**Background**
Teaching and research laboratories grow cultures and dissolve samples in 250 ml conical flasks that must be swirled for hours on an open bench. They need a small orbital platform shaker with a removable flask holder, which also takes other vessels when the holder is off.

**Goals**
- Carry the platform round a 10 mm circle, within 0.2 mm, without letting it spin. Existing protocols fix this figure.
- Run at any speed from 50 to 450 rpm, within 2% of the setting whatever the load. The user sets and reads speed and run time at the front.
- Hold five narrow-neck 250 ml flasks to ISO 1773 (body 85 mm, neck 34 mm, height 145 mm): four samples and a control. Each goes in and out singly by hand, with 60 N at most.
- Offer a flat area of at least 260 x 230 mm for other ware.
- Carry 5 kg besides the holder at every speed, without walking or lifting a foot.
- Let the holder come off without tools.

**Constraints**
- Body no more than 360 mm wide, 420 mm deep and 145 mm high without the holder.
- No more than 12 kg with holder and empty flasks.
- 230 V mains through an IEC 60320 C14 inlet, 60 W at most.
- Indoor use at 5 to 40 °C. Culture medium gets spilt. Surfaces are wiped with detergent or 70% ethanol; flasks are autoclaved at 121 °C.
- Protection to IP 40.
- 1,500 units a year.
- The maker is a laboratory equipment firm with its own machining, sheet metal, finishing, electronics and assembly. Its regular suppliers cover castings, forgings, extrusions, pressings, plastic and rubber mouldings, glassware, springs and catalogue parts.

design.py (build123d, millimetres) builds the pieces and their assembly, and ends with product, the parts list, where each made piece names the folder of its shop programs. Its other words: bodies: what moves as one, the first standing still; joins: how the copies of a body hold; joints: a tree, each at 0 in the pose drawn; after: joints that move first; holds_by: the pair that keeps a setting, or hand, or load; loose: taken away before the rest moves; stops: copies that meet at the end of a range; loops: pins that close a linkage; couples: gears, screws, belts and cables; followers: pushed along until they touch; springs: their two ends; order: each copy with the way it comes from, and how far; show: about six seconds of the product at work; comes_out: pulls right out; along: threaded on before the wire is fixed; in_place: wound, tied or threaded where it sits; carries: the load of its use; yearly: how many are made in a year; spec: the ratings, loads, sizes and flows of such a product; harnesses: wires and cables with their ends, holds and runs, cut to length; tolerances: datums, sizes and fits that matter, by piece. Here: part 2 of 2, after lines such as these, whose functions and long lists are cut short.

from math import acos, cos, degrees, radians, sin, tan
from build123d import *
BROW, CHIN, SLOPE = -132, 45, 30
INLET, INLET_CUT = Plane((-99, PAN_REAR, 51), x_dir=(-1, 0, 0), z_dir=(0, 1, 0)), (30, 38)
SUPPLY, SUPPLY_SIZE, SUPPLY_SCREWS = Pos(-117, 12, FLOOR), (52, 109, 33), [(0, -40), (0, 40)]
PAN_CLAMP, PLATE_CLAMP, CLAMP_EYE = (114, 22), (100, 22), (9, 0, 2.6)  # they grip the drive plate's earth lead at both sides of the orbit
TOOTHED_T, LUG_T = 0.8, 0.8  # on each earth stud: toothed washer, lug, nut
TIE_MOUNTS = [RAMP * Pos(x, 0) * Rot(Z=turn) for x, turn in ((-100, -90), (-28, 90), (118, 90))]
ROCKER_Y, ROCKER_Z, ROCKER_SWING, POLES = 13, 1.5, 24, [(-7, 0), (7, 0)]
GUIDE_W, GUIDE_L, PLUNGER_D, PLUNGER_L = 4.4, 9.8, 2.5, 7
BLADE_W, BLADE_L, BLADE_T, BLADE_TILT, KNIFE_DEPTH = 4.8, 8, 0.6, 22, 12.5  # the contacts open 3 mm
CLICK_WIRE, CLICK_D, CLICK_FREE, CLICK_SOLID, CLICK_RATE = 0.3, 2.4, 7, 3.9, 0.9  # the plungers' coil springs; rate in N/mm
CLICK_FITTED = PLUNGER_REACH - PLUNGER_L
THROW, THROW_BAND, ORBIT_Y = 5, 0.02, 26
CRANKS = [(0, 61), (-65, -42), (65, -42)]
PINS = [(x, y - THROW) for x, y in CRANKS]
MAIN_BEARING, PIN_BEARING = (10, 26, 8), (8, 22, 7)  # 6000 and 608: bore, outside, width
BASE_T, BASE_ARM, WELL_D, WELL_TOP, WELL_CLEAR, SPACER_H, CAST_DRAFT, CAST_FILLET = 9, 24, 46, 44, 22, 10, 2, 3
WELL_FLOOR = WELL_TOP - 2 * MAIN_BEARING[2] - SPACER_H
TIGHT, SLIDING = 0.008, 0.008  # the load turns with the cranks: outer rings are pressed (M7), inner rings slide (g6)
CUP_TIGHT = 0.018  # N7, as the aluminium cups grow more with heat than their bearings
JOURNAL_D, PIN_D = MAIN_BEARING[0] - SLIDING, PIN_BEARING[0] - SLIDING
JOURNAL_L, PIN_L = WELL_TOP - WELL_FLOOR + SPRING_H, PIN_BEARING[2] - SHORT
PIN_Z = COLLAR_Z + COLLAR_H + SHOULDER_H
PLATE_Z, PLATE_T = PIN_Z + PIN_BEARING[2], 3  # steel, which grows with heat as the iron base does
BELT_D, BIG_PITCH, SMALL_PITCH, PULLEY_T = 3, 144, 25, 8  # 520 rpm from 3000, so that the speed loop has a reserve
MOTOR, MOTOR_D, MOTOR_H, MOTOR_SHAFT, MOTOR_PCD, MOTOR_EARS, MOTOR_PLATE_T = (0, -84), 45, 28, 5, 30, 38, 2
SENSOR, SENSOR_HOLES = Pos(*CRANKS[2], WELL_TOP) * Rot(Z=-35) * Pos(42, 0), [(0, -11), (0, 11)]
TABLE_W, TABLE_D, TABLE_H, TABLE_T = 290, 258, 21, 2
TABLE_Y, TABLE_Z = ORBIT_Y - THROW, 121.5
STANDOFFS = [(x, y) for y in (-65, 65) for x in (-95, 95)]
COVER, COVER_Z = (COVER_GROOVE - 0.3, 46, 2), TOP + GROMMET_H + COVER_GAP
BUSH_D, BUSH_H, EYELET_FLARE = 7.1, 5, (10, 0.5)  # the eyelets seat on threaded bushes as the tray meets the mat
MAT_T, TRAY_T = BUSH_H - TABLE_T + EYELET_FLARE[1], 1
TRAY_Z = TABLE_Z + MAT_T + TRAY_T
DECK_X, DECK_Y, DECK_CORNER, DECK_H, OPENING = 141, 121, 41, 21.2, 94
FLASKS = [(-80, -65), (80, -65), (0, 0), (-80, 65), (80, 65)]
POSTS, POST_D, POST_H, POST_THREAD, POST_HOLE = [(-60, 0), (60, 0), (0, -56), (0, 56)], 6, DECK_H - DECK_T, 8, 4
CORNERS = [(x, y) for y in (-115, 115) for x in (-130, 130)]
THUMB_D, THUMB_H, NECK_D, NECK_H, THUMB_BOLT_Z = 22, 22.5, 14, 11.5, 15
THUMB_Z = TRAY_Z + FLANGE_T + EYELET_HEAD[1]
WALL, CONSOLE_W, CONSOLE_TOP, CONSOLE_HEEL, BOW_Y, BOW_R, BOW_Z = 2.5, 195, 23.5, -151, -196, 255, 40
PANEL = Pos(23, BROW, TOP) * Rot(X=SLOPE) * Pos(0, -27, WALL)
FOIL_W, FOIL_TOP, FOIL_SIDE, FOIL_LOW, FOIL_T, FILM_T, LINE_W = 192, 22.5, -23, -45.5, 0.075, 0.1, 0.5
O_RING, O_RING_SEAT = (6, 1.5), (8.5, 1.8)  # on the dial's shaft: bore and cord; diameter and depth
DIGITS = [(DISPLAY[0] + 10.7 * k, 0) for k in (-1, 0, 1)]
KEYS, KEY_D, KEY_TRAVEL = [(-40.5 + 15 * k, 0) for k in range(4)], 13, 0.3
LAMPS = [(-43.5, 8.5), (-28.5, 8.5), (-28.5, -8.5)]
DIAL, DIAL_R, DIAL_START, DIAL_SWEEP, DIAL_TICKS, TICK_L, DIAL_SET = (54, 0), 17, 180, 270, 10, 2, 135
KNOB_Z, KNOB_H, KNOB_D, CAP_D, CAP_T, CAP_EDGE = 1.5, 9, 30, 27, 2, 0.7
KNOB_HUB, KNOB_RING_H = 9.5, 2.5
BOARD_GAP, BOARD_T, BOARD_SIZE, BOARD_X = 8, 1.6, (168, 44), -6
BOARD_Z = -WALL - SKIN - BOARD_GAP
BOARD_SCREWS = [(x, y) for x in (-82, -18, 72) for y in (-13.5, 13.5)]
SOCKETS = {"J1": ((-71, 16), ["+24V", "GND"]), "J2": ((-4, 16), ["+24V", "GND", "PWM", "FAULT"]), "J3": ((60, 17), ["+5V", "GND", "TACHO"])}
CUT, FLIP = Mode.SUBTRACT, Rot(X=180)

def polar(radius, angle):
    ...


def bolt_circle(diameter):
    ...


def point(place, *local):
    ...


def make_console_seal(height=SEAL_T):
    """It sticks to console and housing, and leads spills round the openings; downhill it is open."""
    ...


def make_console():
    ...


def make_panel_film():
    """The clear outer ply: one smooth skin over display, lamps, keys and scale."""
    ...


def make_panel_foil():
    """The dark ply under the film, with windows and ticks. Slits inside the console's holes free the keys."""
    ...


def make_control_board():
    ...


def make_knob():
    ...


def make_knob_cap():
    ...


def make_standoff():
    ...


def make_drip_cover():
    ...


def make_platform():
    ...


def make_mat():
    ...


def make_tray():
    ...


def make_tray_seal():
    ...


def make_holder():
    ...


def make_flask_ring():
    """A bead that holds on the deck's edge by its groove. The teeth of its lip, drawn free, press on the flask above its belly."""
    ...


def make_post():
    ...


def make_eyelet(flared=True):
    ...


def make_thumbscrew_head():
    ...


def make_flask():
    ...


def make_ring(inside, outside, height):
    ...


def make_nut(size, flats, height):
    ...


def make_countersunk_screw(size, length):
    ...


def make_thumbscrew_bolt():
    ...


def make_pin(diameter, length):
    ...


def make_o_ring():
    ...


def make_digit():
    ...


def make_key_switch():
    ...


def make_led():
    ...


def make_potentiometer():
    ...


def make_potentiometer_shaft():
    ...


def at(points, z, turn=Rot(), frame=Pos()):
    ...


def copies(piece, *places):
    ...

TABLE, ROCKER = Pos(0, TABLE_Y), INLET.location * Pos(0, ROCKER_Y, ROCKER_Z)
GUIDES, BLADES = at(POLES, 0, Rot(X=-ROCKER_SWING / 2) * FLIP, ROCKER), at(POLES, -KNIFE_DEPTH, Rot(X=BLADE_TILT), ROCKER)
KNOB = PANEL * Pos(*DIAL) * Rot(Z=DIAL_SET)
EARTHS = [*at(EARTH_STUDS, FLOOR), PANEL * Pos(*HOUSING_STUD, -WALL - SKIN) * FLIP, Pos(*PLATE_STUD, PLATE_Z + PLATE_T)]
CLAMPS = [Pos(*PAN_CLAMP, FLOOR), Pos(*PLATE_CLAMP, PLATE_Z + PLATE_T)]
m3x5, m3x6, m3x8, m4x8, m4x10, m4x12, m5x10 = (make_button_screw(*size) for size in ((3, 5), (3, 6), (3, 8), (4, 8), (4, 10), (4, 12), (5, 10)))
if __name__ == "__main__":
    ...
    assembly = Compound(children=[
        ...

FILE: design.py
        *copies(make_standoff(), at(STANDOFFS, PLATE_Z + PLATE_T, frame=TABLE)),  # Standoff
        *copies(m5x10, at(STANDOFFS, PLATE_Z, FLIP, TABLE)),  # Standoff screw
        *copies(make_drip_cover(), at(STANDOFFS, COVER_Z, frame=TABLE)),  # Drip cover
        TABLE * Pos(0, 0, TABLE_Z) * make_platform(),  # Platform-1
        *copies(m4x8, at(STANDOFFS, TABLE_Z, frame=TABLE)),  # Platform screw
        *copies(make_ring(5, BUSH_D, BUSH_H), at(CORNERS, TABLE_Z - TABLE_T, frame=TABLE)),  # Platform nut
        TABLE * Pos(0, 0, TABLE_Z) * make_mat(),  # Mat-1
        TABLE * Pos(0, 0, TRAY_Z) * make_tray(),  # Tray-1
        *copies(make_tray_seal(), at(CORNERS, TRAY_Z - TRAY_T, FLIP, TABLE)),  # Tray seal
        TABLE * Pos(0, 0, TRAY_Z) * make_holder(),  # Holder-1
        *copies(make_pin(3, 8), at(POSTS, TRAY_Z - TRAY_T, frame=TABLE)),  # Post stud
        *copies(make_post(), at(POSTS, TRAY_Z, frame=TABLE)),  # Post
        *copies(make_ring(3.2, 7, 0.5), at(POSTS, TRAY_Z + DECK_H, frame=TABLE)),  # Post washer
        *copies(m3x8, at(POSTS, TRAY_Z + DECK_H + 0.5, frame=TABLE)),  # Post screw
        *copies(make_eyelet(), at(CORNERS, TRAY_Z, frame=TABLE)),  # Eyelet
        *copies(make_flask_ring(), at(FLASKS, TRAY_Z + DECK_H, frame=TABLE)),  # Flask ring
        *copies(make_thumbscrew_head(), at(CORNERS, THUMB_Z, frame=TABLE)),  # Thumbscrew head
        *copies(make_thumbscrew_bolt(), at(CORNERS, THUMB_Z + THUMB_BOLT_Z, frame=TABLE)),  # Thumbscrew bolt
        *copies(make_flask(), at(FLASKS, TRAY_Z, Rot(Z=20), TABLE)),  # Flask
        Pos() * make_console(),  # Console-1
        PANEL * Pos(0, 0, -WALL) * make_console_seal(),  # Console seal-1
        PANEL * Pos(*DIAL, O_RING[1] / 2 - O_RING_SEAT[1]) * make_o_ring(),  # Dial O-ring-1
        PANEL * make_panel_foil(),  # Panel foil-1
        PANEL * Pos(0, 0, FOIL_T) * make_panel_film(),  # Panel film-1
        *copies(make_countersunk_screw(3, 8), at(BOARD_SCREWS, 0, frame=PANEL)),  # Console screw
        *copies(make_nut(3, 5.5, BOARD_GAP), at(BOARD_SCREWS, BOARD_Z, frame=PANEL)),  # Board spacer
        *copies(m3x5, at(BOARD_SCREWS, BOARD_Z - BOARD_T, FLIP, PANEL)),  # Board screw
        PANEL * Pos(0, 0, BOARD_Z - BOARD_T) * make_control_board(),  # Control board-1
        *copies(make_digit(), at(DIGITS, BOARD_Z, frame=PANEL)),  # Display digit
        *copies(make_led(), at(LAMPS, BOARD_Z, frame=PANEL)),  # LED
        *copies(make_key_switch(), at(KEYS, BOARD_Z, frame=PANEL)),  # Key switch
        *copies(make_pin(3.5, -BOARD_Z - 1 - KEY_TRAVEL), at(KEYS, 0, FLIP, PANEL)),  # Key plunger
        PANEL * Pos(*DIAL, BOARD_Z) * make_potentiometer(),  # Potentiometer-1
        KNOB * Pos(0, 0, BOARD_Z) * make_potentiometer_shaft(),  # Potentiometer shaft-1
        KNOB * Pos(0, 0, KNOB_Z) * make_knob(),  # Knob-1
        KNOB * Pos(0, 0, KNOB_Z) * make_ring(KNOB_HUB - 0.08, KNOB_HUB + 0.8, KNOB_RING_H),  # Knob ring-1
        KNOB * Pos(0, 0, KNOB_Z + KNOB_H) * make_knob_cap(),  # Knob cap-1
    ])


# ---------------------------------------------------------------- product

def each(name, count, first=1):
    return [f"{name}-{k}" for k in range(first, first + count)]


def made(name, material, finish, **more):
    return {name: {"folder": name.lower().replace(" ", "_"), "material": material, "finish": finish, **more}}


def bought(what, *names, **more):
    return {name: {"bought": what, **more} for name in names}


def thread(size, x, y, start, end):
    return {"male": False, "d": size, "pitch": {3: 0.5, 4: 0.7}[size], "from": [x, y, start], "to": [x, y, end]}


def put(names, way=(0, 0, 1), travel=40):
    return {"put": [names] if isinstance(names, str) else names, "from": way, "travel": travel}


def group(name, first, *steps):
    return {"group": name, "steps": [{"put": [first]}, *steps]}


def bearings(kind, first=1):
    return [put([f"{kind} bearing outer-{k}", f"{kind} bearing inner-{k}"]) for k in range(first, first + 3)]


def inlet_tab(x, y):
    return point(INLET.location, x, y, -29)


def supply_end(side):
    return {"on": "Power supply-1", "by": "ferrule", "at": point(SUPPLY, -8, side * SUPPLY_SIZE[1] / 2, 15), "out": [0, side, 0], "row": [1, 0, 0], "pitch": 7.5}


def earth_end(k, way):
    return {"on": f"Earth stud-{k}", "by": "ring M4", "at": point(EARTHS[k - 1], 0, 0, TOOTHED_T), "out": way, "row": EARTHS[k - 1].z_axis.direction}


def board_harness(name, ref, unit, tie, length, loop, colours, amps):
    """From a unit on the pan, through a tie and a loop in the housing's nose, to its socket on the control board."""
    return {"name": name, "after": "Foot screw-1", "ends": {"unit": unit, "board": {"board": "Control board-1", "ref": ref}},
            "holds": {"tie": {"tie": f"Tie mount-{tie}", "at": point(TIE_MOUNTS[tie - 1], 0, 0, 7.5), "along": TIE_MOUNTS[tie - 1].y_axis.direction}},
            "runs": [["unit", length, "tie"], {"via": ["tie", SERVICE_LOOP, *loop, "board"], "cover": "sleeve"}],
            "wires": [[net, f"unit.{k}", f"board.{k}", f"AWG24 {colour}", amps if k < 3 else 0.01] for k, (net, colour) in enumerate(zip(SOCKETS[ref][1], colours), 1)]}


UP, DOWN = (0, 0, 1), (0, 0, -1)
OUT, IN = point(Rot(X=SLOPE), *UP), point(Rot(X=SLOPE), *DOWN)
GREY, BLACK = "#d5dadb paint", "black plastic"
SPEED_RANGE = [DIAL_SET - DIAL_START, DIAL_SET - DIAL_START + DIAL_SWEEP]
UNSCREWED, OVER_RAMP = 8 * 360, [[0, 0, 16], [0, -300, 0]]
INLET_UNIT = f"snap-in IEC C14 inlet 250 V with two-pole rocker switch (plunger coils of wire {CLICK_WIRE}, free length {CLICK_FREE}, {CLICK_RATE} N/mm) and two fuses 5 x 20 T1A"
SERVICE_LOOP = 195  # the housing lifts over the stand-offs and lies before the pan with its leads connected

product = {
    "name": "Orbital platform shaker with five-flask holder",
    "yearly": 1500,
    "pieces": {
        **made("Housing", "aluminium 5052-H32", GREY),
        **made("Housing side", "aluminium 5052-H32", GREY),
        **made("Pan", "steel DC01", GREY),
        **made("Grommet", "rubber EPDM", "black rubber"),
        **made("Foot", "rubber EPDM", "black rubber"),
        **made("Console", "PC-ABS V0", "#d5dadb plastic"),
        **made("Console seal", "foam", "dark grey plastic"),
        **made("Panel foil", "PET", "#28323a plastic", flexible=True),
        **made("Panel film", "PET", "clear", flexible=True),
        **made("Control board", "FR4", "green"),
        **made("Knob", "ABS", BLACK),
        **made("Knob cap", "aluminium 6061-T6", "aluminium"),
        **made("Drive base", "cast iron", "dark grey paint"),
        **made("Bearing spacer", "aluminium 6061-T6", "aluminium"),
        **made("Eccentric", "steel C45", "blackened steel"),
        **made("Weighted pulley", "cast iron", "blackened steel"),
        **made("Motor pulley", "aluminium 6061-T6", "aluminium"),
        **made("Motor plate", "mild steel S235", "zinc steel"),
        **made("Sensor disc", "stainless steel 304", "stainless steel"),
        **made("Bearing cup", "aluminium 6061-T6", "aluminium"),
        **made("Drive plate", "mild steel S235", "zinc steel"),
        **made("Standoff", "aluminium 6061-T6", "aluminium"),
        **made("Drip cover", "rubber EPDM", "black rubber"),
        **made("Platform", "aluminium 5052-H32", GREY),
        **made("Mat", "rubber EPDM", "black rubber"),
        **made("Tray", "stainless steel 304", "stainless steel"),
        **made("Tray seal", "rubber EPDM", "black rubber"),
        **made("Holder", "PETG", "clear"),
        **made("Post", "stainless steel 303", "stainless steel"),
        **made("Eyelet", "brass C260", "nickel", set=True),
        **made("Flask ring", "rubber EPDM", "black rubber"),
        **made("Thumbscrew head", "PA6-GF30", BLACK),
        **made("Flask", "borosilicate glass 3.3", "clear"),
        **bought("ISO7380 M4x8 with locking patch", "Housing screw", "Base screw", "Retaining screw", "Journal screw", "Disc screw", "Sensor screw", "Pin screw", "Platform screw"),
        **bought("ISO7380 M4x12 with locking patch", "Foot screw", "Cup screw"),
        **bought("ISO7380 M4x10 with locking patch", "Tension screw"),
        **bought("ISO7380 M5x10 with locking patch", "Standoff screw"),
        **bought("ISO7380 M3x8 with locking patch", "Motor screw"),
        **bought("ISO7380 M3x8 with locking patch", "Post screw", finish="stainless steel"),
        **bought("ISO7380 M3x6 with locking patch", "Supply screw"),
        **bought("ISO7380 M3x5 with locking patch", "Board screw"),
        **bought("ISO10642 M4x14 with locking patch", "Pulley screw"),
        **bought("ISO10642 M3x8 with locking patch", "Console screw"),
        **bought("ISO4026 M3x6 with locking patch", "Set screw"),
        **bought("ISO4017 M5x25", "Thumbscrew bolt"),
        **bought("ISO4032 M4", "Earth nut"),
        **bought("ISO10511 M3", "Clamp nut"),
        **bought("NYLON M4", "Sealing washer"),
        **bought("ORING 6x1.5", "Dial O-ring", material="rubber EPDM"),
        **bought("toothed lock washer M4, DIN 6798 A", "Earth washer", material="steel", finish="zinc steel"),
        **bought("ISO7089 M3", "Post washer", finish="stainless steel"),
        **bought("large washer 4.3 x 12 x 1, ISO 7093", "Foot washer", "Retaining washer", "Tension washer", "Pin washer", material="steel", finish="zinc steel"),
        **bought("large washer 4.3 x 15 x 1.2", "Journal washer", material="steel", finish="zinc steel"),
        **bought("disc spring DIN 2093 C 20, 20 x 10.2 x 0.5, free height 1.15, 240 N at 0.75", "Disc spring", material="spring steel", finish="blackened steel", flexible=True),
        **bought("CLINCH M4", "Pan nut"),
        **bought("STANDOFF M5x5", "Platform nut"),
        **bought("STUD M4x10", "Earth stud"),
        **bought("STUD M3x10", "Clamp stud"),
        **bought("STUD M3x8", "Post stud", material="stainless steel 420"),  # hardened, to clinch in stainless sheet
        **bought("spacer sleeve 4.3 x 7 x 4", "Foot sleeve", material="steel", finish="zinc steel"),
        **bought("spring ring clip for a 9.5 mm knob hub", "Knob ring", material="spring steel", finish="blackened steel"),
        **bought("BEARING 6000", "Main bearing outer", "Main bearing inner", clearance="C3"),
        **bought("BEARING 608", "Pin bearing outer", "Pin bearing inner", clearance="C3"),
        **bought("hexagon spacer M3 x 8, tapped through", "Board spacer", material="brass", finish="brass", threads=[thread(3, 0, 0, 0, BOARD_GAP)]),
        **bought("endless round belt 3 x 540, stretched 7 per cent", "Belt", material="rubber PU", finish="#2f8f4e plastic"),
        **bought("brushless motor 24 V 30 W 3000 rpm with built-in driver and self-resetting thermal cut-out", "Motor", finish="blackened steel", grams=220,
                 threads=[thread(3, *p, 0, -7) for p in bolt_circle(MOTOR_PCD)]),
        **bought("brushless motor 24 V 30 W 3000 rpm with built-in driver and self-resetting thermal cut-out", "Motor shaft", material="steel", finish="steel"),
        **bought("slotted optical sensor 5 V with JST PH socket", "Speed sensor", finish=BLACK, grams=5),
        **bought("encapsulated power supply 230 V to 24 V 45 W, class II", "Power supply", finish=BLACK, grams=260, threads=[thread(3, *p, 0, 6) for p in SUPPLY_SCREWS]),
        **bought(INLET_UNIT, "Mains inlet", "Mains rocker", "Rocker plunger", material="PA6 V0", finish=BLACK),
        **bought(INLET_UNIT, "Contact blade", material="brass C260", finish="silver"),
        **bought(INLET_UNIT, "Rocker spring", material="spring steel", finish="steel"),
        **bought("self-adhesive cable tie mount 19 x 19", "Tie mount", material="PA6", finish="white plastic"),
        **bought("P-clip for 3 mm cable", "Cable clamp", material="PA6", finish="white plastic"),
        **bought("seven-segment LED display digit 10 mm, white, common cathode, on socket strips", "Display digit", finish=BLACK, grams=1.5),
        **bought("3 mm LED, orange, on a 6.5 mm spacer", "LED", finish="orange plastic", grams=0.3),
        **bought("tactile switch 6 x 6 x 12, 1.6 N", "Key switch", "Key plunger", material="PA6", finish=BLACK),
        **bought("potentiometer 10k, 9 mm, 270 degrees, 6 mm D-shaft", "Potentiometer", "Potentiometer shaft", material="PA6-GF30", finish="grey plastic"),
    },
    "bodies": {
        "frame": ["Pan-1"],
        "rotor": ["Motor shaft-1", "Motor pulley-1", "Set screw-1"],
        **{f"crank {k}": [f"{name}-{k}" for name in ("Eccentric", "Disc spring", "Main bearing inner", "Pin bearing inner", "Journal washer", "Journal screw", "Pin washer", "Pin screw")]
           + [f"Main bearing inner-{k + 3}", f"Disc spring-{k + 3}", *carried]
           for k, carried in enumerate([["Weighted pulley-1", *each("Pulley screw", 2)], [], ["Sensor disc-1", *each("Disc screw", 2)]], 1)},
        "table": ["Drive plate-1", "Platform-1", "Mat-1", *each("Bearing cup", 3), *each("Pin bearing outer", 3), *each("Cup screw", 9),
                  *each("Standoff", 4), *each("Standoff screw", 4), *each("Drip cover", 4), *each("Platform screw", 4), *each("Platform nut", 4),
                  "Earth stud-5", "Earth washer-5", "Earth nut-5", "Clamp stud-2", "Cable clamp-2", "Clamp nut-2"],
        "attachment": ["Tray-1", *each("Tray seal", 4), "Holder-1", *each("Flask ring", 5), *each("Eyelet", 4), *each("Post", 4), *each("Post stud", 4), *each("Post washer", 4), *each("Post screw", 4)],
        **{f"thumbscrew {k}": [f"Thumbscrew head-{k}", f"Thumbscrew bolt-{k}"] for k in range(1, 5)},
        **{f"flask {k}": [f"Flask-{k}"] for k in range(1, 6)},
        **{f"plunger {k}": [f"Key plunger-{k}"] for k in range(1, 5)},
        "knob": ["Knob-1", "Knob ring-1", "Knob cap-1", "Potentiometer shaft-1"],
        "rocker": ["Mains rocker-1", *each("Rocker spring", 2)],
        **{f"rocker plunger {k}": [f"Rocker plunger-{k}"] for k in (1, 2)},
        **{f"blade {k}": [f"Contact blade-{k}"] for k in (1, 2)},
    },
    "joins": [
        *[[name, "Housing-1", "weld"] for name in each("Housing side", 2)],  # laser-welded all along and dressed flush
        # Nuts and studs in sheet are clinched: the sheet flows into their undercuts
        *[[name, "Pan-1", "press"] for name in each("Pan nut", 4) + each("Earth stud", 3) + ["Clamp stud-1"]],
        ["Earth stud-4", "Housing-1", "press"],
        *[[name, "Drive plate-1", "press"] for name in ("Earth stud-5", "Clamp stud-2")],
        *[[name, "Housing-1", "snap"] for name in each("Grommet", 4)],
        *[[f"Drip cover-{k}", f"Standoff-{k}", "snap"] for k in range(1, 5)],
        ["Mains inlet-1", "Pan-1", "snap"],
        *[[name, "Pan-1", "glue"] for name in each("Tie mount", len(TIE_MOUNTS))],
        *[[name, "Drive base-1", "press"] for name in each("Main bearing outer", 6)],
        *[[f"Pin bearing outer-{k}", f"Bearing cup-{k}", "press"] for k in (1, 2, 3)],
        *[[name, "Platform-1", "press"] for name in each("Platform nut", 4)],
        ["Mat-1", "Platform-1", "rests"],
        *[[name, "Tray-1", "press"] for name in each("Post stud", 4)],
        *[[name, "Tray-1", "stake"] for name in each("Eyelet", 4)],
        *[[name, "Tray-1", "glue"] for name in each("Tray seal", 4)],
        *[[name, "Holder-1", "snap"] for name in each("Flask ring", 5)],
        *[[f"Thumbscrew head-{k}", f"Thumbscrew bolt-{k}", "overmould"] for k in range(1, 5)],
        # The digits plug into soldered socket strips
        *[[name, "Control board-1", "solder"] for name in ["Potentiometer-1", *each("Display digit", 3), *each("LED", 3), *each("Key switch", 4)]],
        ["Console seal-1", "Console-1", "glue"],
        ["Console seal-1", "Housing-1", "glue"],
        ["Panel foil-1", "Console-1", "glue"],
        ["Panel film-1", "Panel foil-1", "glue"],
        ["Knob ring-1", "Knob-1", "clamp"],
        ["Knob-1", "Potentiometer shaft-1", "press"],  # the ring springs the slit hub onto the shaft
        ["Knob cap-1", "Knob-1", "glue"],
    ],
    "joints": [
        {"name": "motor", "type": "hinge", "on": "frame", "moves": "rotor", "at": [*MOTOR, WELL_TOP], "axis": UP},
        *[{"name": f"crank {k}", "type": "hinge", "on": "frame", "moves": f"crank {k}", "at": [*p, WELL_TOP], "axis": UP} for k, p in enumerate(CRANKS, 1)],
        {"name": "orbit", "type": "hinge", "on": "crank 1", "moves": "table", "at": [*PINS[0], PIN_Z], "axis": UP},
        *[{"name": f"thumbscrew {k}", "type": "screw", "on": "table", "moves": f"thumbscrew {k}", "at": point(TABLE, *p, THUMB_Z), "axis": UP, "pitch": 0.8,
           "range": [0, UNSCREWED], "comes_out": True, "holds_by": [f"Thumbscrew head-{k}", f"Eyelet-{k}"]} for k, p in enumerate(CORNERS, 1)],
        {"name": "attachment", "type": "slide", "on": "table", "moves": "attachment", "at": point(TABLE, 0, 0, TRAY_Z), "axis": UP, "range": [0, 5], "comes_out": True,
         "after": {f"thumbscrew {k}": UNSCREWED for k in range(1, 5)}},
        # Each ring's teeth bend aside as its flask's belly passes
        *[{"name": f"flask {k}", "type": "slide", "on": "attachment", "moves": f"flask {k}", "at": point(TABLE, *p, TRAY_Z), "axis": UP, "range": [0, 30], "loose": True,
           "holds_by": [f"Flask ring-{k}", f"Flask-{k}"]} for k, p in enumerate(FLASKS, 1)],
        *[{"name": f"key {k}", "type": "slide", "on": "frame", "moves": f"plunger {k}", "at": point(PANEL, *p, BOARD_Z), "axis": IN, "range": [0, KEY_TRAVEL]}
          for k, p in enumerate(KEYS, 1)],
        {"name": "speed", "type": "hinge", "on": "frame", "moves": "knob", "at": point(KNOB, 0, 0, 0), "axis": IN,
         "range": SPEED_RANGE, "holds_by": ["Potentiometer shaft-1", "Potentiometer-1"]},
        {"name": "mains", "type": "hinge", "on": "frame", "moves": "rocker", "at": point(ROCKER, 0, 0, 0), "axis": [-1, 0, 0], "range": [0, ROCKER_SWING],
         "holds_by": ["Rocker plunger-1", "Contact blade-1"]},
        *[{"name": f"click {k}", "type": "slide", "on": "rocker", "moves": f"rocker plunger {k}", "at": point(place, 0, 0, GUIDE_L), "axis": -place.z_axis.direction,
           "range": [0, CLICK_FITTED - CLICK_SOLID]} for k, place in enumerate(GUIDES, 1)],
        *[{"name": f"pole {k}", "type": "hinge", "on": "frame", "moves": f"blade {k}", "at": point(place, 0, 0, 0), "axis": [1, 0, 0], "range": [0, 2 * BLADE_TILT]}
          for k, place in enumerate(BLADES, 1)],
    ],
    "stops": [{"joint": "mains", "at": end, "between": ["Mains rocker-1", "Mains inlet-1"]} for end in (0, ROCKER_SWING)],
    "followers": [*[{"joint": f"click {k}", "between": [f"Rocker plunger-{k}", f"Contact blade-{k}"], "toward": -1} for k in (1, 2)],
                  *[{"joint": f"pole {k}", "between": [f"Contact blade-{k}", f"Rocker plunger-{k}"], "toward": 1} for k in (1, 2)]],
    "springs": [{"copy": f"Rocker spring-{k}", "from": ["rocker", point(place, 0, 0, 0)], "to": [f"rocker plunger {k}", point(place, 0, 0, CLICK_FITTED)]}
                for k, place in enumerate(GUIDES, 1)],
    "loops": [{"between": [f"crank {k}", "table"], "at": [*PINS[k - 1], PIN_Z], "axis": UP} for k in (2, 3)],
    "couples": [{"follows": "crank 1", "drive": "motor", "between": ["Weighted pulley-1", "Motor pulley-1"], "belt": "Belt-1"}],
    "order": [
        group("driven crank", "Eccentric-1", put("Weighted pulley-1", DOWN, 60), put(each("Pulley screw", 2), DOWN, 60)),
        group("sensing crank", "Eccentric-3", put("Sensor disc-1", DOWN, 60), put(each("Disc screw", 2), DOWN, 60)),
        group("motor", "Motor plate-1", put(["Motor-1", "Motor shaft-1"], DOWN), put(each("Motor screw", 3)), put("Motor pulley-1"), put("Set screw-1", (1, 0, 0))),
        group("drive plate", "Drive plate-1", put(["Earth stud-5", "Clamp stud-2"], DOWN), put(each("Standoff", 4)), put(each("Standoff screw", 4), DOWN)),
        *[group(f"cup {k}", f"Bearing cup-{k}", step) for k, step in enumerate(bearings("Pin"), 1)],
        group("drive", "Drive base-1", *bearings("Main"), put(each("Bearing spacer", 3)), *bearings("Main", 4),
              put(each("Retaining washer", 6)), put(each("Retaining screw", 6)), put("@driven crank"), put("Eccentric-2"), put("@sensing crank"),
              put(each("Disc spring", 3), DOWN), put(each("Disc spring", 3, 4), DOWN), put(each("Journal washer", 3), DOWN), put(each("Journal screw", 3), DOWN),
              put("Speed sensor-1", SENSOR.x_axis.direction), put(each("Sensor screw", 2)),
              put("@motor"), {"put": ["Belt-1"], "in_place": "wound"}, put(each("Tension washer", 2)), put(each("Tension screw", 2)),  # the belt is stretched on
              *[put(f"@cup {k}") for k in (1, 2, 3)], put(each("Pin washer", 3)), put(each("Pin screw", 3)), put("@drive plate"), put(each("Cup screw", 9))),
        group("board", "Control board-1", *[put(name, OUT) for name in each("Display digit", 3)], put(each("LED", 3), OUT),
              *[put([f"Key switch-{k}", f"Key plunger-{k}"], OUT) for k in range(1, 5)], put(["Potentiometer-1", "Potentiometer shaft-1"], OUT),
              put(each("Board spacer", 6), OUT), put(each("Board screw", 6), IN)),
        group("knob", "Knob-1", put("Knob ring-1", IN), put("Knob cap-1", OUT)),
        group("console", "Console-1", put("Console seal-1", (0, 1, 0), 60)),
        group("housing", "Housing-1", put("Housing side-1", (-1, 0, 0)), put("Housing side-2", (1, 0, 0)),
              put("Earth stud-4", OUT), put("Earth washer-4", IN, 12), put("Earth nut-4", IN, 12), put(each("Grommet", 4)),
              put("@console", (0, -1, 0), 60), {"put": ["@board"], "path": [Vector(IN) * 14, [0, 70, 0], [0, 0, -80]]}, put(each("Console screw", 6), OUT),
              put("Dial O-ring-1", OUT), put("Panel foil-1", OUT), put("Panel film-1", OUT), put("@knob", OUT)),
        group("platform", "Platform-1", put(each("Platform nut", 4), DOWN)),
        group("holder", "Holder-1", put(each("Flask ring", 5))),
        group("attachment", "Tray-1", put(each("Post stud", 4), DOWN), put(each("Post", 4)), put("@holder"), put(each("Eyelet", 4)),
              put(each("Post washer", 4)), put(each("Post screw", 4)), put(each("Tray seal", 4), DOWN)),
        *[group(f"thumbscrew {k}", f"Thumbscrew bolt-{k}", put(f"Thumbscrew head-{k}")) for k in range(1, 5)],  # moulded round the bolt
        {"put": ["Pan-1"]}, put(each("Pan nut", 4), DOWN, 10), put(each("Earth stud", 3) + ["Clamp stud-1"], DOWN),
        {"put": ["@drive"], "path": OVER_RAMP}, put(each("Base screw", 3), DOWN), {"put": ["Power supply-1"], "path": OVER_RAMP}, put(each("Supply screw", 2), DOWN),
        put(each("Tie mount", len(TIE_MOUNTS))), put(["Mains inlet-1", "Mains rocker-1", *each("Rocker spring", 2), *each("Rocker plunger", 2), *each("Contact blade", 2)], (0, 1, 0)),
        *[put(each(name, 4), DOWN) for name in ("Foot", "Foot sleeve", "Foot washer", "Foot screw")],
        put(each("Cable clamp", 2)), put(each("Earth washer", 3) + ["Earth washer-5"]), put(each("Earth nut", 3) + ["Earth nut-5"]), put(each("Clamp nut", 2)),
        put("@housing", UP, 110), put(each("Sealing washer", 4)), put(each("Housing screw", 4)), put(each("Drip cover", 4)),
        put("@platform"), put(each("Platform screw", 4)), put("Mat-1"),
        put("@attachment"), *[put(f"@thumbscrew {k}") for k in range(1, 5)], put(each("Flask", 5)),
    ],
    "show": [{"move": {"key 1": KEY_TRAVEL}, "seconds": 0.3}, {"move": {"key 1": 0}, "light": True, "seconds": 0.3}, {"move": {"speed": 150}, "seconds": 1},
             {"move": {"motor": 4 * 360 * BIG_PITCH / SMALL_PITCH}, "seconds": 4.4, "steady": True}],
    "carries": [{"on": ["Tray-1"], "newtons": 50}],
    "tolerances": {
        "Drive base": {"features": [{"at": [*p, WELL_FLOOR + SPACER_H], "d": MAIN_BEARING[1] - TIGHT, "size": [-0.013, TIGHT]} for p in CRANKS]},  # 26 M7
        "Bearing cup": {"features": [{"at": [0, 0, PIN_BEARING[2] / 2], "d": PIN_BEARING[1] - CUP_TIGHT, "size": "JS7"}]},  # 22 N7
        # The three cranks share one plate, so their throws are ground alike
        "Eccentric": {"general": f"ISO 2768-mK, throw {THROW} +/- {THROW_BAND / 2}",
                      "features": [{"at": [0, -THROW, PIN_Z - WELL_TOP + PIN_L / 2], "d": PIN_D, "position": THROW_BAND}]},
    },

    "harnesses": [
        {"name": "Mains", "after": "Mains inlet-1",
         "ends": {"inlet": {"on": "Mains inlet-1", "by": "spade 4.8", "at": inlet_tab(0, 10), "out": [0, -1, 0], "pins": {"L": inlet_tab(-9, 10), "N": inlet_tab(9, 10)}},
                  "supply": supply_end(1)},
         "runs": [{"via": ["inlet", 70, "supply"], "cover": "sleeve"}],
         "wires": [["L", "inlet.L", "supply.2", "0.75 mm2 brown", 0.4], ["N", "inlet.N", "supply.1", "0.75 mm2 blue", 0.4]]},
        {"name": "Earth", "after": "Earth washer-1",
         "ends": {"inlet": {"on": "Mains inlet-1", "by": "spade 4.8", "at": inlet_tab(0, -10), "out": [0, -1, 0]}, "pan": earth_end(1, [0, -1, 0])},
         "runs": [["inlet", 65, "pan"]],
         "wires": [["PE", "inlet.1", "pan.1", "0.75 mm2 green-yellow"]]},
        {"name": "Housing earth", "after": "Earth washer-4",
         "ends": {"pan": {**earth_end(2, [1, 0, 0]), "after": "Earth washer-2"}, "housing": earth_end(4, [1, 0, 0])},
         "runs": [["pan", SERVICE_LOOP, [130, -105, 35], [95, -140, 40], [125, -158, 48], [148, -150, 60], "housing"]],
         "wires": [["PE", "pan.1", "housing.1", "0.75 mm2 green-yellow"]]},
        {"name": "Platform earth", "after": "Earth washer-5",
         "ends": {"pan": earth_end(3, [*polar(1, 75), 0]), "plate": earth_end(5, [*polar(1, 65), 0])},
         "holds": {f"clamp {k}": {"by": f"Cable clamp-{k}", "at": point(place, *CLAMP_EYE), "along": [0, 1, 0]} for k, place in enumerate(CLAMPS, 1)},
         "runs": [{"via": ["pan", 36, "clamp 1", 140, "clamp 2", 31, "plate"], "cover": "sleeve"}],
         "wires": [["PE", "pan.1", "plate.1", "0.75 mm2 green-yellow silicone flex"]]},
        board_harness("Power", "J1", supply_end(-1), 1, 85, [[-50, -138, 33], [-5, -148, 42], [-30, -138, 48]], ["red", "black"], 1.5),
        board_harness("Motor", "J2", {"on": "Motor-1", "by": "lead", "at": [0, MOTOR[1] - MOTOR_D / 2 - 3, WELL_TOP - 10], "out": [0, -1, 0], "row": [1, 0, 0], "pitch": 2},
                      2, 38, [[-75, -125, 38], [-50, -124, 44], [0, -122, 46]], ["red", "black", "white", "yellow"], 1.3),
        board_harness("Sensor", "J3", {"on": "Speed sensor-1", "by": "JST PH 3", "at": point(SENSOR, 4, 0, 12), "out": SENSOR.x_axis.direction, "row": SENSOR.y_axis.direction},
                      3, 75, [[70, -136, 32], [20, -148, 42], [55, -136, 48]], ["red", "black", "green"], 0.02),
    ],
    "spec": {
        "size": [320, 375, None], "grams": 10100, "volts": 230, "watts": 50, "ip": 40, "rpm": 500,
        "mates": [["Platform nut-1", "M5"]], "wetted": each("Flask", 5), "meets": ["water", "ethanol", "autoclave"], "range_c": [5, 40],
        "work": [{"drive": "motor", "by": "motor", "out": "crank 1", "travel": 360 * 500 / 3000, "newtons": 250, "rated": 95}],
        "acts": [
            {"act": "tighten thumbscrew", "joint": "thumbscrew 1", "from": UNSCREWED, "to": 0, "grip": "Thumbscrew head-1", "hold": "Platform-1",
             "at": point(TABLE, *CORNERS[0], THUMB_Z + THUMB_BOLT_Z), "by": [["Thumbscrew head-1", "Eyelet-1"], ["Thumbscrew bolt-1", "Platform nut-1"]],
             "curve": [[UNSCREWED, 5], [90, 10], [0, 450]], "source": "usual 0.3 to 0.6 N m"},
            {"act": "push flask in", "joint": "flask 1", "from": 30, "to": 0, "grip": "Flask-1", "hold": "Holder-1", "at": point(TABLE, *FLASKS[0], TRAY_Z + 120),
             "by": [["Flask ring-1", "Flask-1"]], "curve": [[30, -1], [9.5, -1], [7, 13], [3.5, 23], [3, 13], [0, 8]], "source": "worked"},
            {"act": "switch on", "joint": "mains", "from": 0, "to": ROCKER_SWING, "grip": "Mains rocker-1", "hold": "Housing-1", "at": point(ROCKER, 0, -4, 3.3),
             "by": [*each("Rocker spring", 2), *[[f"Rocker plunger-{k}", f"Contact blade-{k}"] for k in (1, 2)]],
             "curve": [[0, 4.1], [4, 4.9], [8, 5], [12, 0], [16, -2.4], [ROCKER_SWING, -1.9]], "source": "worked"},
            {"act": "key press", "joint": "key 1", "from": 0, "to": KEY_TRAVEL, "grip": "Key plunger-1", "hold": "Housing-1", "at": point(PANEL, *KEYS[0], 0),
             "by": ["dome of the bought switch", "stretch of the foil over it"], "curve": [[0, 0], [0.15, 3], [0.25, 2], [KEY_TRAVEL, 3.5]], "source": "usual 2 to 4 N"},
            {"act": "set speed", "joint": "speed", "from": SPEED_RANGE[0], "to": SPEED_RANGE[1], "grip": "Knob-1", "hold": "Housing-1", "at": point(KNOB, 0, 0, KNOB_Z + KNOB_H / 2),
             "by": ["grease", ["Dial O-ring-1", "Potentiometer shaft-1"]], "curve": [[SPEED_RANGE[0], 30], [SPEED_RANGE[0] + 5, 25], [SPEED_RANGE[1], 25]], "source": "usual 10 to 30 N mm"},
            {"act": "pull flask out", "joint": "flask 1", "from": 0, "to": 30, "grip": "Flask-1", "hold": "Holder-1", "at": point(TABLE, *FLASKS[0], TRAY_Z + 120),
             "by": [["Flask ring-1", "Flask-1"]], "curve": [[0, 1], [2, 29], [8.5, 35], [13, 1], [30, 1]], "source": "worked"},
        ],
    },
}
